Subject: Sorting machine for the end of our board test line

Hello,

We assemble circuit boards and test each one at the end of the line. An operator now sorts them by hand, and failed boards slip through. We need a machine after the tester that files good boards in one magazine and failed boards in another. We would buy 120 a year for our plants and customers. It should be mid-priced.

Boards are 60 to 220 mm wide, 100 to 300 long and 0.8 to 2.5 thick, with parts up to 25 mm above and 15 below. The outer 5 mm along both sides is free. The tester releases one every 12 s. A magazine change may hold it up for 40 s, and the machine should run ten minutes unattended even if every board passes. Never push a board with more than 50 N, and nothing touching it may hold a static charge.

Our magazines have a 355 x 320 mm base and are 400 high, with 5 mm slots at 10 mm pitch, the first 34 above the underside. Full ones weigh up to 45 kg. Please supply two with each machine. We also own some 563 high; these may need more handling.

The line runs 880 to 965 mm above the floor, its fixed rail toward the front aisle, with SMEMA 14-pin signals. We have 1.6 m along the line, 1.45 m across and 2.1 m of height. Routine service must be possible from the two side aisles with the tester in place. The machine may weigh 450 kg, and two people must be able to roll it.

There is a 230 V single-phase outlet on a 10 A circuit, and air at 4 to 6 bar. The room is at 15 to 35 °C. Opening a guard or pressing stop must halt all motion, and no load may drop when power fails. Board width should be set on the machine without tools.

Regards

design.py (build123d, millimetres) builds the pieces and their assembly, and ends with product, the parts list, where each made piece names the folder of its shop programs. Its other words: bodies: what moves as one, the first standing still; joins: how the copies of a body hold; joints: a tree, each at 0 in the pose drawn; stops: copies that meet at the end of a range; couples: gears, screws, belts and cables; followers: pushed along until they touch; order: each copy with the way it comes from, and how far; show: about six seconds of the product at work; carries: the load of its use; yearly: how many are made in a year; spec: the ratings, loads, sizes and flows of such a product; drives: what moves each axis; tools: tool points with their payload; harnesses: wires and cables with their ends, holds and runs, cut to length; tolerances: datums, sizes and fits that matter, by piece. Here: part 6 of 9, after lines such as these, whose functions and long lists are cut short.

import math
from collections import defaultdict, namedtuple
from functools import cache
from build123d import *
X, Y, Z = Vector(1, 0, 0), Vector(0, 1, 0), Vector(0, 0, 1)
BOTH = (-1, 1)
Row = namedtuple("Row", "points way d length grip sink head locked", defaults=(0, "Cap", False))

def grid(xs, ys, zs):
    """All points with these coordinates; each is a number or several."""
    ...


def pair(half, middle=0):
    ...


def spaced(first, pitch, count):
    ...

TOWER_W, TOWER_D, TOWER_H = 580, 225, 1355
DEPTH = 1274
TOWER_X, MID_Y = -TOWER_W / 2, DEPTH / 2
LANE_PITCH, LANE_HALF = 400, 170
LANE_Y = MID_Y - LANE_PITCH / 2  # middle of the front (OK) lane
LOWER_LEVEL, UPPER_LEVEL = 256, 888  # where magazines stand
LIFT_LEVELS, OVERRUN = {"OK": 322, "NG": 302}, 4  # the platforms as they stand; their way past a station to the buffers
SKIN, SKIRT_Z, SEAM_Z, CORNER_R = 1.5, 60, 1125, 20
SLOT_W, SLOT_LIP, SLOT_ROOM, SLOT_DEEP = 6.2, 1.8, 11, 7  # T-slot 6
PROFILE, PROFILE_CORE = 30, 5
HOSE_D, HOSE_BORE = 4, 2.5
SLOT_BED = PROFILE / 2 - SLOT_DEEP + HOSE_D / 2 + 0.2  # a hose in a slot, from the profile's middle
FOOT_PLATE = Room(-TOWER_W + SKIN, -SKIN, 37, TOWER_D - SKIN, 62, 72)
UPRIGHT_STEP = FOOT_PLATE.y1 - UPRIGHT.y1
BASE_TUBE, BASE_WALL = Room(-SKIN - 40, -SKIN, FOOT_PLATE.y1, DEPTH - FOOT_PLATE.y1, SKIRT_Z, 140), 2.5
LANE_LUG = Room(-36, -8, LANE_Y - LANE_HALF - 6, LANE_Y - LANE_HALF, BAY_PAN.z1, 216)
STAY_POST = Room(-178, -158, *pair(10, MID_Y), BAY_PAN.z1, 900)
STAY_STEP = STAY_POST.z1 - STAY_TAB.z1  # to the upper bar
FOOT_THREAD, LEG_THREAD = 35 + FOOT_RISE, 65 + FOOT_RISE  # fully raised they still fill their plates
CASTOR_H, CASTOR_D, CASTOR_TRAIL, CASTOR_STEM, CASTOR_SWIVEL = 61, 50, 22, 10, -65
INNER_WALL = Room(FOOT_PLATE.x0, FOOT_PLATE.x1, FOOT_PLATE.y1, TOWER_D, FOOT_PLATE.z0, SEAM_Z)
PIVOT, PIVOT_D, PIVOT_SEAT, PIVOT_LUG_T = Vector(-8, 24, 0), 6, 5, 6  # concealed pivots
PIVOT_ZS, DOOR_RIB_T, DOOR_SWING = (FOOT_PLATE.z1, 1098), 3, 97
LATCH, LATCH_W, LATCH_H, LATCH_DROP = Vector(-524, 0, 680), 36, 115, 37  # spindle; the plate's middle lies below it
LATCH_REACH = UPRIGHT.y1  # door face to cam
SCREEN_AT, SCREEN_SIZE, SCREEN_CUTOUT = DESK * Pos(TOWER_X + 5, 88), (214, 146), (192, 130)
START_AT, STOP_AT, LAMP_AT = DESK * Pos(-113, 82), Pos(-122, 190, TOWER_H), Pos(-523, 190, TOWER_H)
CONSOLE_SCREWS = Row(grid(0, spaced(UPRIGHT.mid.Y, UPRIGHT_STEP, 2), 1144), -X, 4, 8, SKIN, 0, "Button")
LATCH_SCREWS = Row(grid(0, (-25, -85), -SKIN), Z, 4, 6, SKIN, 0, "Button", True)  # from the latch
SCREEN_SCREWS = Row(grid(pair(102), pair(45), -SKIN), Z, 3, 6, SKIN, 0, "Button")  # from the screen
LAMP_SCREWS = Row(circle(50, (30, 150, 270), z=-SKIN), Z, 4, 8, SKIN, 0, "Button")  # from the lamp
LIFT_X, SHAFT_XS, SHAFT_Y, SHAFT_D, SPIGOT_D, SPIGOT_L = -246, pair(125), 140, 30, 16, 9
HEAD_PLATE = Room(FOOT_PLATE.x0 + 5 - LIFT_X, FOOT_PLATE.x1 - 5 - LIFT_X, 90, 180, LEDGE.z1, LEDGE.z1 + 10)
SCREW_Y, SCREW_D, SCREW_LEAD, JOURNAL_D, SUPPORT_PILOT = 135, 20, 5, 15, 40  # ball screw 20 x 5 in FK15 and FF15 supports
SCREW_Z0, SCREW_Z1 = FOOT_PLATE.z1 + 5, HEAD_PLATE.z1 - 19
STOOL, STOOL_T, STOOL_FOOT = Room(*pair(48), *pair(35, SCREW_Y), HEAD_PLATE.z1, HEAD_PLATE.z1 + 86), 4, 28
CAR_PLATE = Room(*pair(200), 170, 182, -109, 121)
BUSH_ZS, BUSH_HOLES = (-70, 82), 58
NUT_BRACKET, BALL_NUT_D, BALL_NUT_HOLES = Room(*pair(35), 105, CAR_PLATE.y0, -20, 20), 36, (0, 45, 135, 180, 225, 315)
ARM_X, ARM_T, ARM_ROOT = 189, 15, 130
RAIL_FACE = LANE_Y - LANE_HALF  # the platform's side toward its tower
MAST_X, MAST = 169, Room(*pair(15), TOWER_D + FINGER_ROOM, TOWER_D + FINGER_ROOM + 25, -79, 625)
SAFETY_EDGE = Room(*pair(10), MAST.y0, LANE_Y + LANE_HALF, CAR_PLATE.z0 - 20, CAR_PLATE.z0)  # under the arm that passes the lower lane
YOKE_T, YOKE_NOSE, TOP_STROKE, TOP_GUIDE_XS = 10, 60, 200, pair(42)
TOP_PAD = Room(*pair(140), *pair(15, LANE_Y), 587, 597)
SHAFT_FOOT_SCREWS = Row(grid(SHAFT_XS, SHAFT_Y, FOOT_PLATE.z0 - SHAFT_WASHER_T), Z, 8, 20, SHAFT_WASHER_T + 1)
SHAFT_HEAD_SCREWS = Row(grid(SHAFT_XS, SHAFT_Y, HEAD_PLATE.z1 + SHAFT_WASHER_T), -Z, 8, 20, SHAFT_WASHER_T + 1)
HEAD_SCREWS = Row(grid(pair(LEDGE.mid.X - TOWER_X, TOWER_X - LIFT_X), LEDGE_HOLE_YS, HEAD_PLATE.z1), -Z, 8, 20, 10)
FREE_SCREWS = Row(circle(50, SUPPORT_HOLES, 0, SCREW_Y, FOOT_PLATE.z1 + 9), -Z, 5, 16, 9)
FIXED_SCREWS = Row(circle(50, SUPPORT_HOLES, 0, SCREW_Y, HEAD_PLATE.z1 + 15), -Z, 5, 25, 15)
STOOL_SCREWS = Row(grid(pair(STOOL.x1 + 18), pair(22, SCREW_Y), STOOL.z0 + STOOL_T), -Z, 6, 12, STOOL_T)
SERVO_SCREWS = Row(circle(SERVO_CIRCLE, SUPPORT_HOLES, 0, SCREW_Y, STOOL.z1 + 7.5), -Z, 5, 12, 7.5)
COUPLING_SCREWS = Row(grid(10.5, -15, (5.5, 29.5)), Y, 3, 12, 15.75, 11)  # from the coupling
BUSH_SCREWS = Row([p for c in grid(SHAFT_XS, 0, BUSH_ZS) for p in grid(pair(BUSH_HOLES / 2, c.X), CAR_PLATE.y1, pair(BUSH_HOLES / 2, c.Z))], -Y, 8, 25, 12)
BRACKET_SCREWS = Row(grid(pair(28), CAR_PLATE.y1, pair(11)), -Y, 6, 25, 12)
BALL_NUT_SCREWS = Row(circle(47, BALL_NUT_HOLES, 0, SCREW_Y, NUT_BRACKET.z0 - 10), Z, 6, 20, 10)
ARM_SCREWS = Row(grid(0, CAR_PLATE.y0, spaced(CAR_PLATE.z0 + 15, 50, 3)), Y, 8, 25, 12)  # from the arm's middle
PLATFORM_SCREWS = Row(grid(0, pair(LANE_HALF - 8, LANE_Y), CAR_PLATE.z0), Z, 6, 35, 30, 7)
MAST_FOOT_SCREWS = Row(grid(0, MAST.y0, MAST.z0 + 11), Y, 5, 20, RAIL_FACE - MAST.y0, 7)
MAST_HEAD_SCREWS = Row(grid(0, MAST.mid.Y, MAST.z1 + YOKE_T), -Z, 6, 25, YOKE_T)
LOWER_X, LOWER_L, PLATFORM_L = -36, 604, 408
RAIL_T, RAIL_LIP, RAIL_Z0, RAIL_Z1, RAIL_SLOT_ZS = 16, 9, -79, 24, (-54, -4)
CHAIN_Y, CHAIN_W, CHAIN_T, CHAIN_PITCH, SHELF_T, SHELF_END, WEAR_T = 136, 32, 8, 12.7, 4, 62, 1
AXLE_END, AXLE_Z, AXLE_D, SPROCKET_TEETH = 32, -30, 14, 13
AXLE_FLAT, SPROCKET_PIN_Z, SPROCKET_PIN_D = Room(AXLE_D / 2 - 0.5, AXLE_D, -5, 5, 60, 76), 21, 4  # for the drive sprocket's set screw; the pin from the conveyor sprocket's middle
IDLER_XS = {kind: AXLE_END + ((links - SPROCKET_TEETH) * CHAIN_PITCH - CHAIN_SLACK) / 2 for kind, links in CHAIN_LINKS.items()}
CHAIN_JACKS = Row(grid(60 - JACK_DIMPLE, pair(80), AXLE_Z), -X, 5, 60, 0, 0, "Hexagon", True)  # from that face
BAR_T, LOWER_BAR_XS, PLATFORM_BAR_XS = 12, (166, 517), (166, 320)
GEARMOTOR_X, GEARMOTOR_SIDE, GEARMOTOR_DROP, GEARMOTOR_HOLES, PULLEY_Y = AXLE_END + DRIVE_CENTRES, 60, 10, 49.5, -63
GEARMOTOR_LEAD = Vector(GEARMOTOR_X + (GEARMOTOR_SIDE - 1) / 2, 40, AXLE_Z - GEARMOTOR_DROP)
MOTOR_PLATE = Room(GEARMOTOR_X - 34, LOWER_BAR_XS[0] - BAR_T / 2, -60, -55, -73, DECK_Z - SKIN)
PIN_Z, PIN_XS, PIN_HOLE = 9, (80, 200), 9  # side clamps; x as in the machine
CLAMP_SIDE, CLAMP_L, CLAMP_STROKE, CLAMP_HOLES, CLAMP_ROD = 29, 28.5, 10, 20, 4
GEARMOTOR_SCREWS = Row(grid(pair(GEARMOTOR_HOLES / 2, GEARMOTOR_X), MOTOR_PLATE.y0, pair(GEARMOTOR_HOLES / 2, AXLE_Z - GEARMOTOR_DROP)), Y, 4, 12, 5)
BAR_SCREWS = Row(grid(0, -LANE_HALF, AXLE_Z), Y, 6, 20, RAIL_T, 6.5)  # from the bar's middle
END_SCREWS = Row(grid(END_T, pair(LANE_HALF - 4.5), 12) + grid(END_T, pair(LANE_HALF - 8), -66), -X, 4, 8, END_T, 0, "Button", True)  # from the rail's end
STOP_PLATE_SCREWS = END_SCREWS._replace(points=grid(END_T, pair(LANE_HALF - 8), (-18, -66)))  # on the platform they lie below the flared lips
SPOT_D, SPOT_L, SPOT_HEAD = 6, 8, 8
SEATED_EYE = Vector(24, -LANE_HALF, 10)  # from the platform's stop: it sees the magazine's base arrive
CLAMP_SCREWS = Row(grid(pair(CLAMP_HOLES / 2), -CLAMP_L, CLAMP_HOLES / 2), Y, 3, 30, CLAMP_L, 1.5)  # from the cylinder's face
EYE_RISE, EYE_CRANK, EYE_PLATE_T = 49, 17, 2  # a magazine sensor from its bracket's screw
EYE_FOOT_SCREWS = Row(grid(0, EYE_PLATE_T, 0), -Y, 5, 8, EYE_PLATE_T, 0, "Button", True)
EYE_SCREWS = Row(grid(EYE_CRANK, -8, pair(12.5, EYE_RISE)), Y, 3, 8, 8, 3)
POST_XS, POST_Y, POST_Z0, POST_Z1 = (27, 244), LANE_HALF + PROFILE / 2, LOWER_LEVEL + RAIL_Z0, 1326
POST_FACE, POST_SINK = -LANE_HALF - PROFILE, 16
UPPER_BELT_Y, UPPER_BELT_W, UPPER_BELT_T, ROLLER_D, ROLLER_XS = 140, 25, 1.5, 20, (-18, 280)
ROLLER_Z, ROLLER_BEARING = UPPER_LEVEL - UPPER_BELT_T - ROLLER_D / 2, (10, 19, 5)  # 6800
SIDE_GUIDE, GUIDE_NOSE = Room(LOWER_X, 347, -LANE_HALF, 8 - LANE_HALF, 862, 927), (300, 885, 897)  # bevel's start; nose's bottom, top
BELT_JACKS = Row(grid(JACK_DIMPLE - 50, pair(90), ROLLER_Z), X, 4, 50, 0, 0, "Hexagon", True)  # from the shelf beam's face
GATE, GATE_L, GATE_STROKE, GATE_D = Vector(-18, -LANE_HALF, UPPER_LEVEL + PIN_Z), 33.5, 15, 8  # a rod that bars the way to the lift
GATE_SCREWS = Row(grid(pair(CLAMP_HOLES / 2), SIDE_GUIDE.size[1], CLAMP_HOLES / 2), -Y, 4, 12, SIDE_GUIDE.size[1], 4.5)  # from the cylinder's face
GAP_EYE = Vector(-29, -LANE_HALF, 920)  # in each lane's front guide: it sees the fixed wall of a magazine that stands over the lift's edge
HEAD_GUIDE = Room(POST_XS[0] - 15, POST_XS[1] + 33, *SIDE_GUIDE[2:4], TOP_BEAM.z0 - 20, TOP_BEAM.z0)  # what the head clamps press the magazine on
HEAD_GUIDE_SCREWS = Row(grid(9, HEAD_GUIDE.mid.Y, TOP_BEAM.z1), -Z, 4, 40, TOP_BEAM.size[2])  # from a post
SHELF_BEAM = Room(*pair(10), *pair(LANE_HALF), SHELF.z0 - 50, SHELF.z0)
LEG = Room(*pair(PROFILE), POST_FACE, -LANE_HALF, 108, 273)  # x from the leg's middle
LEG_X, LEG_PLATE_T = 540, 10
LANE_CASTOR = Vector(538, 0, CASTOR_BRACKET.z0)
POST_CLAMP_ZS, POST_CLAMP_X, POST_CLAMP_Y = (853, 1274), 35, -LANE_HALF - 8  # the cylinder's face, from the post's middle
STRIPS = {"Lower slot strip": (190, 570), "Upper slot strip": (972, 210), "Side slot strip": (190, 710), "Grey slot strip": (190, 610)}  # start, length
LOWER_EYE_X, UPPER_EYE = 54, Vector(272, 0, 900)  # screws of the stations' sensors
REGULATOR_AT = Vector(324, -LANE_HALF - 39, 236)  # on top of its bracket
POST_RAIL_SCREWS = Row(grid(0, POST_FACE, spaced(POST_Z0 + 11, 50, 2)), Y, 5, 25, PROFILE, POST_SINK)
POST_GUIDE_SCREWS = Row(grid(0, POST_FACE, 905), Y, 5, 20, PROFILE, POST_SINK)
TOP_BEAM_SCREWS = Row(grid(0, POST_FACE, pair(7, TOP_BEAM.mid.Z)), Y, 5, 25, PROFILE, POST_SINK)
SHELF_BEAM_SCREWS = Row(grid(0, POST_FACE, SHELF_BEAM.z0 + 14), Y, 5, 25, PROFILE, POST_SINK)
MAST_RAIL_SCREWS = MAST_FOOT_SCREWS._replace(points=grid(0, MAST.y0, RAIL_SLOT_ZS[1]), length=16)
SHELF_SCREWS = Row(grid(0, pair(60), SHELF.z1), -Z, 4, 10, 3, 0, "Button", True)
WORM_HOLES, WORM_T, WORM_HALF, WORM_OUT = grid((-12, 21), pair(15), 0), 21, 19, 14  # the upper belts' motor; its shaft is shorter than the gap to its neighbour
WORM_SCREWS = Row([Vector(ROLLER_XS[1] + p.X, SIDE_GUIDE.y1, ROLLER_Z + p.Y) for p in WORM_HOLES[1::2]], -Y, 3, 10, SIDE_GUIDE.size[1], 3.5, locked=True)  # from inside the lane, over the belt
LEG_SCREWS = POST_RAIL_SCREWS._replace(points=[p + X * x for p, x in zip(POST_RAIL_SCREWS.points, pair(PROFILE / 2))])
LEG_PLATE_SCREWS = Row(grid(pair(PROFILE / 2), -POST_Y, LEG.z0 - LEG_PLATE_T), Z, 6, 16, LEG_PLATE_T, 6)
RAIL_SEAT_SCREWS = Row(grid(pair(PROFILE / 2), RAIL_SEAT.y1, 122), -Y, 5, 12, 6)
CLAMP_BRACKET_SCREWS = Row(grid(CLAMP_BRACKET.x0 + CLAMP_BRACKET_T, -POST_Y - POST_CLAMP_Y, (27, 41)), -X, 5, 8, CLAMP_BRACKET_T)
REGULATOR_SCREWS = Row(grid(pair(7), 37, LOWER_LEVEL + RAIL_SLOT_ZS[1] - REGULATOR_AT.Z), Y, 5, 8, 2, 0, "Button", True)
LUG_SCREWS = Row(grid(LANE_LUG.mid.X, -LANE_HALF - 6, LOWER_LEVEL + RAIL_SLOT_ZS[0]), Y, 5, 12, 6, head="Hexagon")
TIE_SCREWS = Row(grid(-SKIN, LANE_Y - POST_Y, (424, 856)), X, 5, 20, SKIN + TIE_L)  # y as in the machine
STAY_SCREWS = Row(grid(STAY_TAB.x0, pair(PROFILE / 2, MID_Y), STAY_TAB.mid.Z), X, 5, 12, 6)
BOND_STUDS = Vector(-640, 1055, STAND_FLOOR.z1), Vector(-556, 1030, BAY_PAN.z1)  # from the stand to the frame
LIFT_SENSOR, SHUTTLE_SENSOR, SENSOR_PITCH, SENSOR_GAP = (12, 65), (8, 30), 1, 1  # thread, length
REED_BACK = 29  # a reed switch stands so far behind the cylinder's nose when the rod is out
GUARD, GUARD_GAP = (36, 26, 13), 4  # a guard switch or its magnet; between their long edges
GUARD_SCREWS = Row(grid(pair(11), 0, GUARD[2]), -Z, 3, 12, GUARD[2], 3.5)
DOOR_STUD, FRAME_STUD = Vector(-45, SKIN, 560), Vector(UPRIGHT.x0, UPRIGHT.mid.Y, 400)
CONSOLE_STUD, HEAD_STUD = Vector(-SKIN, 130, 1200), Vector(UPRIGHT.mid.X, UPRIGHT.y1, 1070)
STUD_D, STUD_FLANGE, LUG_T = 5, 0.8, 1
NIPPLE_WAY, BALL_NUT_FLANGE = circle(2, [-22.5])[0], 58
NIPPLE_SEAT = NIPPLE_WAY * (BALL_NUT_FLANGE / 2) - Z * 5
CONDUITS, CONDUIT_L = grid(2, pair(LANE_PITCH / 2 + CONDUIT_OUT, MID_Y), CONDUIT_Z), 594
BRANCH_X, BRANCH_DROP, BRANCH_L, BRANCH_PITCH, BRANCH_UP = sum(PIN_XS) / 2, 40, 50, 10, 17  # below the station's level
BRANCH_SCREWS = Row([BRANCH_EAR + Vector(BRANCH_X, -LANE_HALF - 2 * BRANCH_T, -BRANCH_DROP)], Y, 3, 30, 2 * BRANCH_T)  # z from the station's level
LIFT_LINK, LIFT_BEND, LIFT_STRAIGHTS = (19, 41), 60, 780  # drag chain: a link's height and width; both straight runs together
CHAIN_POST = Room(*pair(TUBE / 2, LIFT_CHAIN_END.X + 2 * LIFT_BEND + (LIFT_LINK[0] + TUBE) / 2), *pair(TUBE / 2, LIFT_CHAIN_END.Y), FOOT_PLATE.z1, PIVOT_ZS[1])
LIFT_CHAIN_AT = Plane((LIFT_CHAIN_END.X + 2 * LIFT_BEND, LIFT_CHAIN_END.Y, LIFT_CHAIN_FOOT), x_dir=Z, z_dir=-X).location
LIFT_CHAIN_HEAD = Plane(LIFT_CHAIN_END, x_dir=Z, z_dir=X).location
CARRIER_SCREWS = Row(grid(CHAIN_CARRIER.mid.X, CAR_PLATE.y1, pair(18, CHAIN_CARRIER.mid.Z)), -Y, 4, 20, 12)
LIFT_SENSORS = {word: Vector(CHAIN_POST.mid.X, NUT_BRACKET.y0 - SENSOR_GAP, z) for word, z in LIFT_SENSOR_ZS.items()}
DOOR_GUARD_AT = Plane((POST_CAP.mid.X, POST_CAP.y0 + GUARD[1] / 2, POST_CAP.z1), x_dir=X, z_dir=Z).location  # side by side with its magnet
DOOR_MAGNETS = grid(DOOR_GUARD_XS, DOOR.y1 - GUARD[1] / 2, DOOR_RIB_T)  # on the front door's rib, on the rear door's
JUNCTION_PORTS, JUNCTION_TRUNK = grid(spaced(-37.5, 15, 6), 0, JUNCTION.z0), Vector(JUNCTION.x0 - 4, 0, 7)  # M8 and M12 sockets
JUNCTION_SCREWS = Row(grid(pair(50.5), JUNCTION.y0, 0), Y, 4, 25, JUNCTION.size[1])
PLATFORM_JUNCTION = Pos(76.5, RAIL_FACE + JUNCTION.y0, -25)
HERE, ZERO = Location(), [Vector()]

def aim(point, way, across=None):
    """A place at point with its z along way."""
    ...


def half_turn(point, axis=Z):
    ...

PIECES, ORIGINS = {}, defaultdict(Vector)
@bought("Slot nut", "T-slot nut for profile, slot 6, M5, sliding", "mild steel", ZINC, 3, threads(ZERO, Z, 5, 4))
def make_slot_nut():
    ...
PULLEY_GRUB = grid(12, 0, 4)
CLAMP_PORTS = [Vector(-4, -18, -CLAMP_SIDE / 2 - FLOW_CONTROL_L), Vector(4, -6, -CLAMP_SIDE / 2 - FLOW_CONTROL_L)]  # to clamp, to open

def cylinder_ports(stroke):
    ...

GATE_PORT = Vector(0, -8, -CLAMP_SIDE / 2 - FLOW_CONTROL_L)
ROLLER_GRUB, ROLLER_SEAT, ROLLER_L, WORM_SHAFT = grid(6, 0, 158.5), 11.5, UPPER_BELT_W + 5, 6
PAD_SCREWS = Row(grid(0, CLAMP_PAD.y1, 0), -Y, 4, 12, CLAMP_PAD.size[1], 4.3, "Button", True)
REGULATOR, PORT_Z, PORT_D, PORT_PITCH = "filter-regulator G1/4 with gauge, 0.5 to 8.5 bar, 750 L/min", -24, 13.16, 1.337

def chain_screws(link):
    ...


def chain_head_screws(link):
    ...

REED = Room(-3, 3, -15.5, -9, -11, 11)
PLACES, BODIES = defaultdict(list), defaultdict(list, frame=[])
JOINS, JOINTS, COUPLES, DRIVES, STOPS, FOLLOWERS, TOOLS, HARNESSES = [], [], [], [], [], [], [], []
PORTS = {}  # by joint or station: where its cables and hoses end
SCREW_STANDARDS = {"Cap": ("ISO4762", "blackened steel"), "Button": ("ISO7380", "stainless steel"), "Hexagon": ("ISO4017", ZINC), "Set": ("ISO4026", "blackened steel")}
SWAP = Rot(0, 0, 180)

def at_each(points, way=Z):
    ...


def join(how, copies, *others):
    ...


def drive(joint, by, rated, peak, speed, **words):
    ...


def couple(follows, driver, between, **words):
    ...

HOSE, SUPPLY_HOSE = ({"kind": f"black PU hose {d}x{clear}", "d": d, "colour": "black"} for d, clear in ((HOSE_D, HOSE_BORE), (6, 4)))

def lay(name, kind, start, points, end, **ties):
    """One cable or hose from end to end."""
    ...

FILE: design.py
class Bench:
    """A sub-assembly: it places copies in its own frame, and keeps the steps in which they go together."""

    def __init__(self, name, frame=HERE, body="frame", steps=None):
        self.name, self.frame, self.body, self.steps = name, frame, body, [] if steps is None else steps

    def at(self, place=HERE, body=None):
        """The same bench, working from another place or on another body."""
        return Bench(self.name, self.frame * place, body or self.body, self.steps)

    def aside(self, name, place=HERE, body=None):
        return Bench(f"{self.name} {name}", self.frame * place, body or self.body)

    def point(self, p):
        return [round(v, 4) for v in (self.frame * Pos(Vector(p))).position]

    def way(self, v):
        return [round(c, 6) + 0.0 for c in (self.frame * Pos(Vector(v))).position - self.frame.position]

    def copy(self, name, place=HERE, body=None):
        PLACES[name].append(self.frame * place * Pos(ORIGINS[name]))
        BODIES[body or self.body].append(f"{name}-{len(PLACES[name])}")
        return f"{name}-{len(PLACES[name])}"

    def step(self, copies, come):
        """come: the move that takes the copies out again, a list of such moves, or a word for what is fitted in place."""
        if isinstance(come, Vector):
            words = {"from": self.way(come.normalized()), "travel": round(come.length, 1)}
        else:
            words = {"in_place": come} if isinstance(come, str) else {"path": [self.way(move) for move in come]}
        self.steps.append({"put": copies, **(words if self.steps else {})})

    def put(self, name, places=HERE, come=Z * 50):
        copies = [self.copy(name, place) for place in (places if isinstance(places, list) else [places])]
        self.step(copies, come)
        return copies if isinstance(places, list) else copies[0]

    def unit(self, parts, place=HERE, come=Z * 50):
        """The parts of a bought unit, each a name or (name, body)."""
        copies = [self.copy(p, place) if isinstance(p, str) else self.copy(p[0], place, p[1]) for p in parts]
        self.step(copies, come)
        return copies

    def take(self, other, come=Z * 50):
        first = not self.steps
        self.steps.append({"group": other.name, "steps": other.steps})
        self.steps.append({"put": ["@" + other.name]}) if first else self.step(["@" + other.name], come)

    def screws(self, row, places=(HERE,), *further):
        """further: the moves, after it has left its hole, that take a screw out of a corner."""
        name, (standard, finish) = f"{row.head} screw M{row.d}x{row.length}" + " with thread lock" * row.locked, SCREW_STANDARDS[row.head]
        PIECES[name] = {"bought": f"{standard} M{row.d}x{row.length}", "finish": finish}
        out = -row.way * (row.length + row.sink + 1)
        for place in places:
            self.at(place).put(name, [aim(p + row.way * row.sink, -row.way) for p in row.points], [out, *further] if further else out)

    def set_screw(self, point, tip, d=4, length=5):
        """In the hole that enters a hub at point along -x, its tip on the shaft at x = tip."""
        self.screws(Row([Vector(point)], -X, d, length, 0, point.X - tip - length, "Set", True))

    def nuts(self, row, come, places=(HERE,), name="Slot nut"):
        """Slot nuts for these screws, slid in from the profile's end."""
        seats = [place * aim(p + row.way * (row.grip + SLOT_LIP), row.way, come.normalized()) for place in places for p in row.points]
        self.put(name, seats, come)

    def twin_nut(self, row, come):
        self.nuts(row._replace(points=[(row.points[0] + row.points[1]) / 2]), come, name="Twin slot nut")

    def port(self, copy, point, out, by="fitting", row=None, **words):
        """Where a hose or cable ends."""
        return {"on": copy, "by": by, "at": self.point(point), "out": self.way(out), **({} if row is None else {"row": self.way(row)}), **words}

    def tie(self, copy, point, along):
        """A cable tie on this copy, or without one a loose breakout."""
        return {**({"tie": copy} if copy else {}), "at": self.point(point), "along": self.way(Vector(along).normalized())}

    def clip(self, copy, point, along):
        """A self-adhesive clip on a flat face."""
        return {"by": "tape", "on": copy, **self.tie(None, point, along)}

    def under(self, strip, x, y, word="slot"):
        """A hose is held in a post's slot from the top of this cover strip to its bottom."""
        start, length = STRIPS[strip.rsplit("-")[0]]
        return {f"{word} {key}": {"by": strip, "at": self.point((x, y, z)), "along": self.way(Z)} for key, z in (("top", start + length - 3), ("bottom", start + 3))}

    def route(self, *points):
        return [self.point(p) for p in points]

    def joint(self, name, kind, point, axis, limits=None, on=None, **words):
        JOINTS.append({"name": name, "type": kind, "on": on or self.body, "moves": name, "at": self.point(point), "axis": self.way(axis), **({"range": list(limits)} if limits else {}), **words})


def fit_feet(bench, points, name="Levelling foot", nut="Foot nut", under=FOOT_PLATE.z0):
    for p in points:
        foot = bench.aside(f"{name.lower()} {len(PLACES[name]) + 1}", Pos(p))
        foot.put(name)
        foot.put(nut, aim(Z * under, -Z), Z * FOOT_THREAD)
        bench.take(foot, -Z * FOOT_THREAD)


def fit_leg_plate(bench, name, legs):
    bench.put(name, come=-Z * 20)
    bench.screws(LEG_PLATE_SCREWS, at_each(grid(0, spaced(0, -PROFILE, legs), 0)))
    fit_feet(bench, [-Y * POST_Y], "Leg foot", "Leg nut", LEG.z0 - LEG_PLATE_T)


def fit_castor(bench, point):
    bench.unit(["Castor fork", "Castor wheel"], Pos(point) * Rot(0, 0, CASTOR_SWIVEL), -Z * 20)


def fit_clamp(bench, name, tip, roll=HERE):
    """A clamp cylinder whose face lies at the bench's origin, its rod toward +y."""
    aside = Bench(name, bench.frame, bench.body)
    cylinder = [aside.copy("Clamp cylinder", roll), aside.copy("Clamp rod", body=name)]
    if tip == "Clamp nose":
        aside.step(cylinder, Y)
        aside.at(body=name).put(tip, aim(Y * CLAMP_ROD, Y), Y * 10)
        bench.take(aside, -Y * 10)
    else:
        bench.step(cylinder, -Y * 10)
        bench.at(body=name).put(tip, come=Y * 10)
        bench.at(body=name).screws(PAD_SCREWS)
    bench.screws(CLAMP_SCREWS)
    bench.joint(name, "slide", (0, 0, 0), Y, (0, CLAMP_STROKE))
    drive(name, cylinder, 100, 121, 50)
    PORTS[name] = [bench.at(roll).port(cylinder[0], p, -Z) for p in CLAMP_PORTS]


def fit_sensor(bench, name, holder="Sensor bracket"):
    bench.put(holder, come=Y * 8)
    bench.screws(EYE_FOOT_SCREWS)
    head = bench.at(Pos(-EYE_CRANK, 0) if holder == "Sensor strap" else HERE)
    PORTS[name] = head.port(head.put("Magazine sensor", come=-Y * 20), (EYE_CRANK, EYE_PLATE_T, EYE_RISE), Y, "lead")
    head.screws(EYE_SCREWS)


def fit_barrel(bench, name, sensor, length, wall):
    """A sensor whose face lies at the bench's origin, screwed through a wall and locked behind it."""
    PORTS[name] = bench.port(bench.put(sensor, come=Z * (wall + 2)), Z * length, Z, "lead")
    bench.put(f"{sensor} nut", Pos(0, 0, wall), Z * (length - wall + 2))


def fit_spot(bench, name, sensor, point, out, lead):
    """A small photoelectric sensor, screwed into a face at point; its lead leaves toward lead."""
    copy = bench.put(sensor, aim(point, out, out.cross(lead)), out * 12)
    PORTS[name] = bench.port(copy, point + (out + lead) * (SPOT_HEAD / 2), lead, "lead")


def fit_reed(nose, name, cylinder, back, lead=-1):
    """The switch sits in its clip either way round."""
    bench = nose.at(Pos(0, 0, -back))
    reed = bench.put("Reed switch", come=X * 20)
    join("snap", reed, cylinder)
    PORTS[name] = bench.port(reed, (0, REED.mid.Y, REED.z1 * lead), Z * lead, "lead")


def fit_junction(bench, name, come):
    box = bench.put("Junction box", come=come)
    PORTS[f"{name} trunk"] = bench.port(box, JUNCTION_TRUNK, -X, "M12 17", Z)
    PORTS[f"{name} sockets"] = [bench.port(box, p, -Z, "M8 4", X, keyed=f"numbered sleeve {k}") for k, p in enumerate(JUNCTION_PORTS, 1)]


def fit_interlock(bench, name):
    PORTS[name] = bench.port(bench.put("Interlock switch", come=Z * 20), (GUARD[0] / 2, 0, GUARD[2] / 2), X, "lead")
    bench.screws(GUARD_SCREWS)


def fit_actuator(bench, screws=GUARD_SCREWS):
    bench.put("Interlock actuator", come=Z * 20)
    bench.screws(screws)


def fit_stud(bench, name, on, point, way, out):
    """An earth stud that stands along way; its wire leaves toward out."""
    stud = bench.put("Earth stud", aim(point, way), way * 15)
    join("weld", stud, on)
    bench.put("Earth nut", aim(point + way * (STUD_FLANGE + LUG_T), way), way * 12)
    PORTS[name] = bench.port(stud, point + way * STUD_FLANGE, out, f"ring M{STUD_D}", way)


TOWER_TURN, LIFT_TURN = half_turn((TOWER_X, MID_Y, 0)), half_turn((LIFT_X, MID_Y, 0))
ACROSS = half_turn((TOWER_X, FOOT_PLATE.mid.Y, 0))  # from a tower's right side to its left
ENDS = ("front", "rear")


def weld_frame(bench):
    """MIG-welded in a jig; the panels are plug- and stitch-welded, then all is powder coated. Gives each tower's uprights and pivot lugs."""
    plates = [bench.put("Foot plate")]
    tubes = bench.put("Base tube", [HERE, Pos(FOOT_PLATE.x0 - BASE_TUBE.x0, 0)])
    plates.append(bench.put("Foot plate", half_turn((0, MID_Y, FOOT_PLATE.mid.Z), X), Y * 50))
    join("weld", plates, *tubes)
    cross = bench.put("Cross tube")
    join("weld", cross, *tubes)
    join("weld", bench.put("Cable tube", at_each(CONDUITS, -X), -X * CONDUIT_L), *tubes)
    join("weld", bench.put("Stand shim", come=-X * 20), tubes[1])
    towers = []
    for k, turn in enumerate((HERE, TOWER_TURN)):
        tower, uprights, panels = bench.at(turn), [], []
        for side, shift, out in ((HERE, HERE, X), (ACROSS, Pos(SKIN - TOWER_W, 0), -X)):
            two = tower.put("Upright", [side, side * Pos(0, UPRIGHT_STEP)])
            join("weld", two, plates[k])
            join("weld", tower.put("Head ledge", side, out * 40), *two)
            uprights += two
        join("weld", uprights[1], tubes[k])
        join("weld", uprights[2], tubes[1 - k])
        lugs = tower.put("Pivot lug", [Pos(0, 0, z) for z in PIVOT_ZS], -Y * 20)
        join("weld", lugs[0], plates[k])
        join("weld", lugs[1], uprights[0])
        lift = bench.at((HERE, LIFT_TURN)[k] * Pos(LIFT_X, 0))
        join("weld", lift.put("Chain post"), plates[k], lift.put("Post cap"))
        fit_stud(tower, f"{ENDS[k]} hinge earth", uprights[0], FRAME_STUD, -X, Z)
        fit_stud(tower, f"{ENDS[k]} head earth", uprights[0], HEAD_STUD, Y, Z)
        join("weld", bench.put("Inner wall", Pos(0, k * (DEPTH - 2 * INNER_WALL.mid.Y)), Z * 1100), *uprights[1:3])
        for shift, out, two in ((HERE, X, uprights[:2]), (Pos(SKIN - TOWER_W, 0), -X, uprights[2:])):
            panels.append(tower.put("Side panel", shift, out * 20))
            join("weld", panels[-1], *two)
        towers.append((uprights, lugs, panels))
    pan = bench.put("Bay pan")
    join("weld", pan, cross, *tubes, "Inner wall-1", "Inner wall-2")
    fit_stud(bench, "frame earth", pan, BOND_STUDS[1], Z, -Y)
    join("weld", bench.put("Lane lug", [Pos(0, lane) * side for lane in (0, LANE_PITCH) for side in (HERE, half_turn((LANE_LUG.mid.X, LANE_Y, 0)))]), pan)
    post = bench.put("Stay post")
    join("weld", post, pan)
    for z in (0, STAY_STEP):
        bar = bench.put("Stay bar", Pos(0, 0, z), X * 20)
        join("weld", bar, post, bench.put("Stay tab", Pos(0, 0, z), X * 20))
    return towers


def close_tower(bench, name, uprights, lugs):
    """Door and console of the front or the rear tower."""
    for lug, z in zip(lugs, PIVOT_ZS):
        join("press", bench.put("Pivot pin", Pos(PIVOT + Z * z), Z * 10), lug)
    door, latch = Bench(f"{name} door", bench.frame, f"{name} door"), f"{name} latch"
    leaf = door.put("Door")
    ribs = door.put("Door rib", [Pos(0, 0, z + 1) for z in PIVOT_ZS], Y * 40)
    join("weld", ribs, leaf)
    fit_stud(door, f"{name} door earth", leaf, DOOR_STUD, Y, -Z)
    fit_actuator(door.at(Pos(DOOR_MAGNETS[name == "rear"] + Z * (PIVOT_ZS[1] + 1))))
    lock = door.at(aim(LATCH, -Y))
    lever = lock.unit(["Latch housing", ("Latch lever", latch)], come=Z * 80)
    lock.screws(LATCH_SCREWS)
    lock.at(body=latch).put("Latch cam", come=-Z * 20)
    lock.at(body=latch).screws(Row(grid(0, 0, -LATCH_REACH - 3), Z, 5, 12, 3))
    bench.take(door, [Z * 11, X * 14, -Y * 100])
    bench.joint(door.body, "hinge", PIVOT + Z * PIVOT_ZS[0], Z, (0, DOOR_SWING), after={latch: 90}, holds_by="hand")
    lock.joint(latch, "hinge", (0, 0, 0), Z, (0, 90), holds_by=lever)
    STOPS.append({"joint": door.body, "at": 0, "between": [ribs[1], uprights[3]]})
    STOPS.append({"joint": door.body, "at": DOOR_SWING, "between": [leaf, lugs[1]]})

    console = Bench(f"{name} console", bench.frame)
    skirt = console.put("Console skirt")
    join("weld", skirt, console.put("Console roof" if name == "front" else "Rear roof"))  # TIG, ground flush
    fit_stud(console, f"{name} console earth", skirt, CONSOLE_STUD, -X, -Z)
    if name == "front":
        join("glue", *console.at(SCREEN_AT).unit(["Touch panel", "Touch screen"]))
        console.screws(SCREEN_SCREWS, [SCREEN_AT])
        for word, x, plug in (("screen supply", -45, "pluggable 5.08 2"), ("screen data", -75, "RJ45")):
            PORTS[word] = console.at(SCREEN_AT).port("Touch panel-1", (x, -40, -32), -Z, plug, X)
        console.at(START_AT).put("Legend ring")
        for button, place, travel in (("Start button", START_AT, 3), ("Stop button", STOP_AT, 4)):
            parts = console.at(place).unit([f"{button} body", (f"{button} head", button.lower())])
            contacts = console.at(place).put(f"{button} contacts", come=-Z * 20)
            PORTS[button.lower()] = console.at(place).port(contacts, -Z * 45, -Z, "ferrule", X, pitch=6)
            console.at(place).joint(button.lower(), "slide", (0, 0, 0), -Z, (0, travel), holds_by=parts)
        PORTS["lamp"] = console.at(LAMP_AT).port(console.unit(["Lamp pole", "Lamp lens"], LAMP_AT)[0], (0, 0, 0), -Z, "ferrule", X, pitch=2)
        console.screws(LAMP_SCREWS, [LAMP_AT])
    bench.take(console, Z * 150)
    bench.screws(CONSOLE_SCREWS, [HERE, ACROSS])


def build_conveyor(bench, kind, length, bar_xs, rails, deck_turn=HERE):
    """Two plastic chains on a common axle, driven from a gear motor between deck and guard pan. Gives the chains."""
    driven, rotor, idler_x = f"{bench.name} chains", f"{bench.name} motor", IDLER_XS[kind]
    sheet = bench.put(f"{kind} deck", deck_turn)
    bars = bench.put("Deck bar", [Pos(x, 0) for x in bar_xs], -Z * 20)
    join("weld", bars, sheet)
    join("weld", bench.put("Gearmotor plate", come=-Z * 20), sheet, bars[0])
    gear = bench.at(aim((GEARMOTOR_X, MOTOR_PLATE.y1, AXLE_Z), -Y))
    motor = gear.unit(["Chain motor", ("Chain motor shaft", rotor)], come=-Z * 40)
    bench.screws(GEARMOTOR_SCREWS)
    hub = gear.at(Pos(0, 0, MOTOR_PLATE.y1 - PULLEY_Y), rotor)
    small = hub.put("Motor sprocket", come=Z * 30)
    hub.set_screw(PULLEY_GRUB[0], 3.5)
    front = bench.put(rails[0], come=-Y * 50)
    bench.screws(BAR_SCREWS, [Pos(x, 0) for x in bar_xs])
    axle, dead = bench.aside("drive set", aim((AXLE_END, 0, AXLE_Z), -Y), driven), bench.aside("idler set", aim((idler_x, 0, AXLE_Z), -Y))
    shaft, large = axle.put("Chain axle"), axle.put("Axle sprocket", Pos(0, 0, -PULLEY_Y), Z * 110)
    axle.set_screw(PULLEY_GRUB[0] - Z * PULLEY_Y, AXLE_D / 2 - 0.5)
    dead.put("Idler axle")
    idlers, rings = {}, []
    for word, end in zip(ENDS, (HERE, Rot(180, 0, 0))):
        seat, body = end * Pos(0, 0, CHAIN_Y) * Rot(180, 0, 0), f"{bench.name} {word} idler"
        idlers[body] = [dead.at(seat, body).put("Idler sprocket", come=-Z * 60), axle.at(seat).put("Sprocket", come=-Z * 60)]
        join("press", axle.at(seat).put("Sprocket pin", aim((-12, 0, SPROCKET_PIN_Z), X), X * 30), shaft)
        outer, inner = axle.at(end).unit([("Axle bearing outer", bench.body), "Axle bearing inner"], Pos(0, 0, LANE_HALF - RAIL_T), Z * 12)
        join("press", inner, shaft)
        rings.append(outer)
    bench.take(axle, [Y * 9, -Z * 80])
    bench.take(dead, [Y * 9, -Z * 80])
    both = [front, bench.put(rails[1], come=Y * 50)]
    bench.screws(BAR_SCREWS, [Pos(x, 0) * SWAP for x in bar_xs])
    for rail, outer, y in zip(both, rings, pair(CHAIN_Y)):
        join("press", outer, rail)
        join("glue", bench.put(f"{kind} wear strip", Pos(0, y), Z * 40), rail)
    link = bench.put("Drive chain", aim((AXLE_END, PULLEY_Y, AXLE_Z), -Y), "opened")
    chains = bench.put(f"{kind} chain", [Pos(0, y) for y in pair(CHAIN_Y)], "opened")
    bench.screws(CHAIN_JACKS, [Pos(bar_xs[1] + BAR_T / 2, 0)])
    bench.at(deck_turn).put(f"{kind} guard pan", come=X * length)
    for body, x in ((driven, AXLE_END), (rotor, GEARMOTOR_X)):
        bench.joint(body, "hinge", (x, 0, AXLE_Z), Y)
    couple(rotor, driven, [small, large], belt=link)
    for (body, wheels), chain, y in zip(idlers.items(), chains, pair(CHAIN_Y)):
        bench.joint(body, "hinge", (idler_x, y, AXLE_Z), Y)
        couple(body, driven, wheels, belt=chain)
    drive(driven, motor, 3, 4.5, 240)
    PORTS[driven] = bench.port(motor[0], GEARMOTOR_LEAD, X, "ferrule", Y, pitch=5, after=motor[0])
    return chains


def build_lift(machine, name, turn):
    """Guides, ball screw and brake motor in a tower; the car reaches out through the wall and carries the platform."""
    lift, rotor, level = f"{name} lift", f"{name} lift screw", LIFT_LEVELS[name]
    bench, axis = machine.at(turn * Pos(LIFT_X, 0)), Pos(0, SCREW_Y)
    free = bench.unit(["Free support", ("Free support bearing", rotor)], axis * Pos(0, 0, FOOT_PLATE.z1 + 0.5))
    bench.screws(FREE_SCREWS)
    shafts = bench.put("Lift shaft", at_each(grid(SHAFT_XS, SHAFT_Y, FOOT_PLATE.z1)))
    bench.put("Large washer", at_each(SHAFT_FOOT_SCREWS.points), -Z * 10)
    bench.screws(SHAFT_FOOT_SCREWS)
    for shaft, buffer in zip(shafts, bench.put("Lower buffer", at_each(grid(SHAFT_XS, SHAFT_Y, FOOT_PLATE.z1)), Z * 1000)):
        join("press", buffer, shaft)

    car = Bench(f"{name} car", bench.frame * Pos(0, 0, level), lift)
    car.put("Car plate")
    car.put("Lift bush", at_each(grid(SHAFT_XS, CAR_PLATE.y0, BUSH_ZS), -Y), -Y * 20)
    car.screws(BUSH_SCREWS)
    car.put("Nut bracket", come=-Y * 20)
    car.screws(BRACKET_SCREWS)
    car.put("Chain carrier", come=-Y * 70)
    car.screws(CARRIER_SCREWS)
    screw, nut = car.copy("Ball screw", axis * Pos(0, 0, SCREW_Z0 - level), rotor), car.copy("Ball nut", axis * Pos(0, 0, NUT_BRACKET.z0))
    car.step([screw, nut], -Z * 820)
    car.screws(BALL_NUT_SCREWS)
    car.put("Grease nipple", axis * aim(NIPPLE_SEAT + Z * NUT_BRACKET.z0, NIPPLE_WAY, Z), NIPPLE_WAY * 10)
    bench.take(car, Z * 1100)
    for shaft, buffer in zip(shafts, bench.put("Upper buffer", at_each(grid(SHAFT_XS, SHAFT_Y, HEAD_PLATE.z0)))):
        join("press", buffer, shaft)

    over = HERE if turn is HERE else half_turn((0, MID_Y, HEAD_PLATE.mid.Z), X)  # the rear head plate lies the other way up
    machine.put("Head plate", over * Pos(LIFT_X, 0), Z * 150)
    machine.screws(HEAD_SCREWS, [(HERE if turn is HERE else TOWER_TURN) * Pos(LIFT_X, 0)])
    bench.put("Large washer", at_each(SHAFT_HEAD_SCREWS.points, -Z), Z * 10)
    bench.screws(SHAFT_HEAD_SCREWS)
    fixed = bench.unit(["Fixed support", ("Fixed support bearing", rotor)], axis * aim(Z * SCREW_Z1, -Z), Z * 70)
    bench.screws(FIXED_SCREWS)
    join("press", screw, free[1], fixed[1])
    bench.at(body=rotor).put("Screw lock nut", axis * Pos(0, 0, SCREW_Z1 + 36))
    joined = axis * Pos(0, 0, SCREW_Z1 + 51)
    coupling = bench.at(body=rotor).put("Lift coupling", joined)
    bench.put("Motor stool", come=Z * 90)
    bench.screws(STOOL_SCREWS)
    motor = bench.unit(["Lift motor", ("Lift motor shaft", rotor)], axis * aim(Z * STOOL.z1, -Z))
    bench.screws(SERVO_SCREWS)
    bench.at(body=rotor).screws(COUPLING_SCREWS, [joined])
    join("clamp", coupling, screw, motor[1])
    car.joint(lift, "slide", (0, SHAFT_Y, 0), Z, (LOWER_LEVEL - OVERRUN - level, UPPER_LEVEL + OVERRUN - level), on="frame")
    bench.joint(rotor, "hinge", (0, SCREW_Y, SCREW_Z1), Z)
    couple(rotor, lift, [screw, nut], ratio=-360 / SCREW_LEAD, unit=True)
    drive(lift, motor, 1430, 4290, 100, brake=True)
    PORTS[lift] = [bench.port(motor[0], (0, SCREW_Y - out, STOOL.z1 + up), -Y, "lead") for out, up in ((42, 88), (40, 123))]
    bench.step([bench.copy(f"{name} drag chain", LIFT_CHAIN_AT), car.copy("Lift chain bracket", LIFT_CHAIN_HEAD)], -Y * 100)
    bench.screws(chain_screws(LIFT_LINK), [LIFT_CHAIN_AT])
    bench.at(Pos(0, 0, level), lift).screws(chain_head_screws(LIFT_LINK), [LIFT_CHAIN_HEAD], Z * 50, Y * 120)
    for word, face in LIFT_SENSORS.items():
        fit_barrel(bench.at(aim(face, -Y)), f"{lift} {word}", "Lift sensor", LIFT_SENSOR[1], face.Y - CHAIN_POST.y0)
    fit_interlock(bench.at(DOOR_GUARD_AT), f"{name} door")

    platform = Bench(f"{name} platform", car.frame, lift)
    bed = platform.at(Pos(-PLATFORM_L / 2, LANE_Y))
    ends, masts = ([Pos(x, 0) for x in pair(half)] for half in (ARM_X, MAST_X))
    deck_turn = half_turn(X * PLATFORM_L / 2) if turn is HERE else HERE  # its fold faces the lane
    chains = build_conveyor(bed, "Platform", PLATFORM_L, PLATFORM_BAR_XS, ("Platform inner rail", "Platform outer rail"), deck_turn)
    lane = platform.at(Pos(0, LANE_Y) * (HERE if turn is HERE else SWAP))  # lies as the machine does
    eye = Pos(125 if name == "NG" else 20, LANE_HALF, RAIL_SLOT_ZS[1])
    lane.nuts(EYE_FOOT_SCREWS, X * 200, [eye])
    for mast, side in zip(masts, BOTH):
        platform.nuts(MAST_RAIL_SCREWS, X * 50 * side, [mast])
    stop = lane.at(SWAP * Pos(PLATFORM_L / 2, 0))
    stop.put("Platform end plate", come=X * 20)
    stop.screws(STOP_PLATE_SCREWS)
    inward = X if turn is HERE else -X
    fit_spot(platform, f"{name} platform seated", "Transfer sensor", inward * (SEATED_EYE.X - PLATFORM_L / 2) + Vector(0, LANE_Y + LANE_HALF, SEATED_EYE.Z), Y, inward)
    fit_sensor(lane.at(eye), f"{name} platform loaded")
    fit_clamp(platform.at(Pos(0, RAIL_FACE, PIN_Z)), f"{name} side clamp", "Clamp nose", Rot(0, 90, 0))
    fit_junction(platform.at(PLATFORM_JUNCTION), platform.name, -Y * 20)
    platform.screws(JUNCTION_SCREWS, [PLATFORM_JUNCTION])
    platform.put("Clamp mast", masts, -Y * 20)
    platform.screws(MAST_RAIL_SCREWS, masts)
    platform.screws(MAST_FOOT_SCREWS, masts)
    arms = platform.put("Lift arm", ends, -Z * 140)
    platform.screws(PLATFORM_SCREWS, ends)
    yoke, clamp = platform.put("Clamp yoke"), f"{name} top clamp"
    platform.screws(MAST_HEAD_SCREWS, masts)
    join("press", platform.put("Flanged bush", at_each(grid(TOP_GUIDE_XS, LANE_Y, MAST.z1 + YOKE_T))), yoke)
    nose = platform.at(aim((0, LANE_Y, MAST.z1 + YOKE_T), -Z, Y))
    cylinder = nose.unit(["Top cylinder", ("Top cylinder rod", clamp)], come=-Z * 50)
    PORTS[clamp] = [nose.port(cylinder[0], p, -Y) for p in cylinder_ports(TOP_STROKE)]
    fit_reed(nose, f"{name} clamp up", cylinder[0], REED_BACK + TOP_STROKE)
    pad = platform.at(body=clamp)
    pad.put("Rod nut", Pos(0, LANE_Y, TOP_PAD.z1), -Z * 20)
    bar = pad.put("Top pad", come=-Z * 20)
    join("glue", pad.put("Pad facing", Pos(0, LANE_Y, TOP_PAD.z0), -Z * 10), bar)
    pad.put("Top guide rod", at_each(grid(TOP_GUIDE_XS, LANE_Y, TOP_PAD.z1)), Z * 60)
    platform.joint(clamp, "slide", (0, LANE_Y, MAST.z1), -Z, (0, TOP_STROKE))
    drive(clamp, cylinder, 100, 121, 200)
    bench.take(platform, [Y * 8, Z * (STAY_POST.z1 + 6 - CAR_PLATE.z0 - level), Y * 40, Z * 600])
    hung = bench.at(Pos(0, 0, level), lift)
    hung.screws(ARM_SCREWS, ends)
    edge = hung.put("Safety edge", Pos(inward * ARM_X), -Z * 10)
    join("glue", edge, arms[turn is HERE])
    PORTS[f"{name} edge"] = hung.port(edge, inward * (ARM_X + SAFETY_EDGE.x0) + Vector(0, SAFETY_EDGE.y0 + 8, SAFETY_EDGE.z1 - 3), -inward, "lead")
    TOOLS.append({"on": chains[1], "at": platform.point((0, LANE_Y + CHAIN_Y, 0)), "payload_kg": 50})


SIDE_GUIDES = ("Side guide", "Rear side guide")


def build_upper_station(bench, side):
    """A shelf for two flat belts that feed an empty magazine to the lift. side: toward the lane's outside. Gives each belt's rollers."""
    driven, posts = f"{bench.name} belts", [Pos(x, 0) for x in POST_XS]
    bench.put("Shelf")
    bench.put("Shelf beam", [post * (SWAP if side > 0 else HERE) for post in posts], -Z * 20)
    bench.screws(SHELF_SCREWS, posts)
    dead, roller = bench.aside("idler set", Pos(ROLLER_XS[0], 0, ROLLER_Z)), bench.aside("drive set", Pos(ROLLER_XS[1], 0, ROLLER_Z), driven)
    dead.put("Idler shaft", aim((0, 0, 0), Y))
    shaft, idlers, rings = roller.put("Roller shaft", aim((0, 0, 0), Y * -side)), {}, []
    for word, end in zip(ENDS, BOTH):
        seat, body = aim(Y * end * UPPER_BELT_Y, Y * end), f"{bench.name} {word} idler"
        idlers[body] = [dead.at(body=body).put("Idler roller", seat, Y * end * 50), roller.put("Belt roller", seat, Y * end * 50)]
        outer, inner = roller.unit([("Roller bearing outer", "frame"), "Roller bearing inner"], aim(Y * -end * SIDE_GUIDE.y1, Y * end), Y * end * 10)
        join("press", [idlers[body][1], inner], shaft)
        rings.append(outer)
        dead.joint(body, "hinge", seat.position, Y)
    bench.take(roller, -Z * 60)
    bench.take(dead, -X * 40)
    for guide, outer, end in zip(SIDE_GUIDES, rings, BOTH):
        join("press", outer, bench.put(guide, come=Y * end * 20))
    bench.screws(BELT_JACKS, [Pos(POST_XS[0] + SHELF_BEAM.x0, 0)])
    bench.joint(driven, "hinge", (ROLLER_XS[1], 0, ROLLER_Z), Y)
    fit_sensor(bench.at(Pos(UPPER_EYE + Y * side * LANE_HALF) * (SWAP if side < 0 else HERE)), f"{bench.name} loaded", "Sensor strap")
    outer_face, gate = Y * (1 + side) * LANE_HALF, f"{bench.name} gate"
    fit_spot(bench, f"{bench.name} gap", "Transfer sensor", GAP_EYE, -Y, Z * -side)
    bar = bench.at(Pos(GATE + outer_face) * (HERE if side < 0 else SWAP))
    cylinder = bar.unit(["Gate cylinder", ("Gate rod", gate)], come=-Y * 30)
    bar.screws(GATE_SCREWS)
    bar.joint(gate, "slide", (0, 0, 0), -Y, (0, GATE_STROKE))
    drive(gate, cylinder, 60, 75, 100)
    PORTS[gate] = bar.port(cylinder[0], GATE_PORT, -Z)
    return idlers


def drive_upper_station(bench, side, idlers):
    """Belts and motor wear, and so go on when both lanes stand in the machine."""
    driven = f"{bench.name} belts"
    belts = bench.put("Upper belt", at_each(grid(0, pair(UPPER_BELT_Y), ROLLER_Z)), "threaded")
    gear = bench.at(aim((ROLLER_XS[1], -side * LANE_HALF, ROLLER_Z), Y * side))
    motor = gear.unit(["Upper belt motor", ("Upper belt motor shaft", driven)], come=[-Z * (WORM_OUT + 1), X * 120])
    bench.screws(WORM_SCREWS._replace(points=[Vector(p.X, side * p.Y, p.Z) for p in WORM_SCREWS.points], way=Y * -side))
    bench.at(aim((ROLLER_XS[1], 0, ROLLER_Z), Y * -side), driven).set_screw(ROLLER_GRUB[0], 2.49, 3, 3)
    for (body, wheels), belt in zip(idlers.items(), belts):
        couple(body, driven, wheels, belt=belt)
    drive(driven, motor, 0.63, 1.3, 240)
    PORTS[driven] = bench.port(motor[0], (ROLLER_XS[1], -side * POST_Y, ROLLER_Z - WORM_HALF), -Z, "lead")

def pipe_station(lane, name, side, level, head_z, strips):
    """The hoses from a station's two branch fittings to its clamps; those of the head clamps lie in the posts' slots."""
    PORTS[name], z, (p,) = [], level - BRANCH_DROP, BRANCH_SCREWS.points
    unions = [lane.at(Pos(BRANCH_X, side * (LANE_HALF - port.Y), z)) for port in CLAMP_PORTS]
    fittings = [union.put("Branch fitting", come=Y * side * 60) for union in unions[::-1]][::-1]
    lane.screws(BRANCH_SCREWS._replace(points=[Vector(p.X, -side * p.Y, level + p.Z)], way=Y * -side))
    for k, (line, port) in enumerate(zip(("clamp", "open"), CLAMP_PORTS)):
        out, beside = LANE_HALF - port.Y, (1 - 2 * k) * (HOSE_D / 2 + 0.2)  # from the lane's middle; from the slot's middle
        union, fitting = unions[k], fittings[k]
        PORTS[name].append(union.port(fitting, Z * BRANCH_UP, Z))
        for n, (way, post_x) in enumerate(zip(BOTH, POST_XS)):
            lay(f"{name} base {n + 1} {line}", HOSE, union.port(fitting, (way * BRANCH_PITCH, 0, BRANCH_UP), Z), [], PORTS[f"{name} base clamp {n + 1}"][k])
            face, slot_x, slot_y, end_x = post_x + PROFILE / 2, post_x + SLOT_BED, POST_Y + beside, BRANCH_X + way * (BRANCH_L / 2 + 12)
            into = [(face + 9, POST_Y + 2 * beside, head_z - 52 + 6 * k), (face - 1, POST_Y, head_z - 68 + 12 * k), (slot_x, slot_y, head_z - 84)]
            under = lane.under(strips[n], slot_x, side * slot_y)
            if level == LOWER_LEVEL:  # out of the post's foot
                down = [(slot_x, slot_y, POST_Z0 - 8), (slot_x - way * 18, slot_y, POST_Z0 - 22), (slot_x - way * 40, out, POST_Z0 - 4), (end_x + way * 14, out, z - 12)]
            elif way < 0:  # over the base clamp
                down = [(slot_x, slot_y, level + 72), (face + 4, POST_Y, level + 56 - 8 * k), (face + 20, 204 + beside, level + 36 - 6 * k), (face + 42, 208 + beside, level - 2), (end_x - 12, out + 8, z + 14)]
            else:  # round the post
                down = [(slot_x, slot_y, level + 72), (face + 3, POST_Y, level + 56 - 8 * k), (face + 5, 200, level + 32 - 8 * k), (face - 4, 209 + beside, level + 2), (face - 26, 209 + beside, z + 16), (face - 48, 201 + beside, z + 3)]
            into, down = (lane.route(*[(x, side * y, h) for x, y, h in points]) for points in (into, down + [(end_x, out, z)]))
            lay(f"{name} head {n + 1} {line}", HOSE, PORTS[f"{name} head clamp {n + 1}"][k], [*into, *under, *down], union.port(fitting, X * way * BRANCH_L / 2, X * way), **under)


def build_lane(machine, name, side):
    """The lower conveyor on its legs, and the cage that carries the upper station and the clamps. Gives the upper belts' rollers."""
    lane = Bench(f"{name} lower", Pos(0, MID_Y + side * LANE_PITCH / 2))
    bed = lane.at(Pos(LOWER_X, 0, LOWER_LEVEL))
    build_conveyor(bed, "Lower", LOWER_L, LOWER_BAR_XS, ("Lower front rail", "Lower rear rail"))
    outward = HERE if side < 0 else SWAP
    posts = [Pos(x, 0) * turn for x in POST_XS for turn in (HERE, SWAP)]
    legs = [Pos(LEG_X, 0) * turn for turn in (HERE, SWAP)]
    lugs = [HERE, half_turn((LANE_LUG.mid.X, 0, 0))]
    slot_z = LOWER_LEVEL + RAIL_SLOT_ZS[1]
    eyes = [Pos(LEG_X - PROFILE - 10, LANE_HALF, slot_z), Pos(LOWER_EYE_X, side * LANE_HALF, slot_z) * outward * SWAP]
    lane.nuts(LUG_SCREWS, -X * 30, lugs)
    lane.nuts(EYE_FOOT_SCREWS, X * 540, eyes[1:])
    if side < 0:
        lane.at(Pos(REGULATOR_AT)).twin_nut(REGULATOR_SCREWS, X * 290)
    lane.nuts(EYE_FOOT_SCREWS, X * 90, eyes[:1])

    end = lane.aside("end")
    plate = end.put("End plate", Pos(LOWER_X + LOWER_L, 0, LOWER_LEVEL))
    join("weld", end.put("Castor web", come=-X * 20), plate, end.put("Castor bracket", come=-X * 20))
    fit_castor(end, LANE_CASTOR)
    lane.take(end, X * 90)
    bed.screws(END_SCREWS, [Pos(LOWER_L, 0)])
    for place in legs:
        leg = lane.at(place)
        join("press", leg.put("Leg", come=-Y * 20), leg.put("Leg cap", Pos(0, -POST_Y, LEG.z1), Z * 15))
        leg.screws(LEG_SCREWS)
        leg.nuts(RAIL_SEAT_SCREWS, -Z * 40)
        leg.put("Rail seat", come=-Z * 20)
        leg.screws(RAIL_SEAT_SCREWS)
    for eye, word, holder in zip(eyes, ("end", "loaded"), ("Sensor bracket", "Sensor strap")):
        fit_sensor(lane.at(eye), f"{lane.name} {word}", holder)

    for place in posts:
        lane.at(place).put("Cage post", come=-Y * 20)
    outer_posts = [f"Cage post-{len(PLACES['Cage post']) - k + (side > 0)}" for k in (3, 1)]
    lane.screws(POST_RAIL_SCREWS, posts)
    upper = Bench(f"{name} upper", lane.frame)
    idlers = build_upper_station(upper, side)
    lane.take(upper, Z * 520)
    lane.put("Top beam", posts[::2])
    for row in (SHELF_BEAM_SCREWS, POST_GUIDE_SCREWS, TOP_BEAM_SCREWS):
        lane.screws(row, posts)
    lane.at(HERE if side > 0 else half_turn(X * HEAD_GUIDE.mid.X)).put("Head guide", come=Y * 20)
    lane.screws(HEAD_GUIDE_SCREWS, [Pos(x, (side - 1) * HEAD_GUIDE.mid.Y) for x in POST_XS])
    whole = Bench(lane.name, HERE, steps=lane.steps)
    ties = Pos(0, (side > 0) * (LANE_PITCH + 2 * POST_Y))
    stays = STAY_SCREWS._replace(points=[STAY_SCREWS.points[side > 0] + Z * z for z in (0, STAY_STEP)])
    whole.nuts(TIE_SCREWS, Z * 920, [ties])
    whole.nuts(stays, Z * 800)

    facing = -side  # the way that the clamps push along y
    for station, z, level in zip(("lower", "upper"), POST_CLAMP_ZS, (LOWER_LEVEL, UPPER_LEVEL)):
        for k, (post_x, pin_x, roll) in enumerate(zip(POST_XS, PIN_XS, pair(90 * facing)), 1):
            fit_clamp(lane.at(Pos(pin_x, side * LANE_HALF, level + PIN_Z) * outward), f"{name} {station} base clamp {k}", "Clamp nose", Rot(0, roll, 0))
            seat = lane.at(Pos(post_x + POST_CLAMP_X, facing * POST_CLAMP_Y, z))
            row = CLAMP_BRACKET_SCREWS._replace(points=[Vector(p.X, facing * p.Y, p.Z) for p in CLAMP_BRACKET_SCREWS.points])
            seat.twin_nut(row, Z * (POST_Z1 - z))
            seat.put("Front clamp bracket" if side < 0 else "Rear clamp bracket", come=Y * side * 40)
            seat.screws(row)
            fit_clamp(seat.at(outward), f"{name} {station} head clamp {k}", "Clamp pad")
        strip, strips = f"{station.title()} slot strip", []
        for x, post in zip(POST_XS, outer_posts):
            strips.append(lane.put(strip, Pos(x + PROFILE / 2, side * POST_Y, STRIPS[strip][0]), X * 4))
            join("snap", strips[-1], post)
        pipe_station(lane, f"{name} {station}", side, level, z, strips)
    strip = lane.put("Side slot strip", Pos(POST_XS[0], -side * POST_FACE, STRIPS["Side slot strip"][0]) * Rot(0, 0, 90 * side), Y * side * 10)
    join("snap", strip, outer_posts[0])
    strip = lane.put("Grey slot strip", Pos(POST_XS[1] + PROFILE / 2, -side * POST_Y, STRIPS["Grey slot strip"][0]), X * 4)
    join("snap", strip, f"Cage post-{len(PLACES['Cage post']) - (side > 0)}")
    if side < 0:
        air = lane.at(Pos(REGULATOR_AT))
        air.put("Regulator bracket", come=-Y * 20)
        air.screws(REGULATOR_SCREWS)
        gauge = aim((0, -20, PORT_Z), -Y)
        case, dial = air.copy("Gauge case", gauge), air.copy("Gauge dial", gauge)
        air.step([air.copy("Regulator body"), air.copy("Filter bowl"), case, dial], -Z * 60)
        join("press", dial, case)
        air.put("Regulator ring", come=Z * 55)
        _, outlet = [air.put("Regulator elbow", aim((20 * s, 0, PORT_Z), X * s, -Z), X * s * 7.5) for s in BOTH]
        PORTS["regulator"] = air.port(outlet, (35, 0, PORT_Z - 22), -Z)

    machine.take(lane, [X * 1.5, Z * 32, X * 100])  # the gate is lifted over the side panel's wing
    machine.at(lane.frame).screws(LUG_SCREWS, lugs, Z * 150, Y * 60, X * 700)
    machine.at(ties).put("Cage spacer", at_each([p + X * SKIN for p in TIE_SCREWS.points], X), Y * side * 40)
    machine.screws(TIE_SCREWS, [ties], Y * -side * 60, -X * 600)
    machine.screws(stays)
    fit_leg_plate(machine.at(lane.frame * Pos(LEG_X, 0) * outward), "Leg plate", 1)
    return idlers
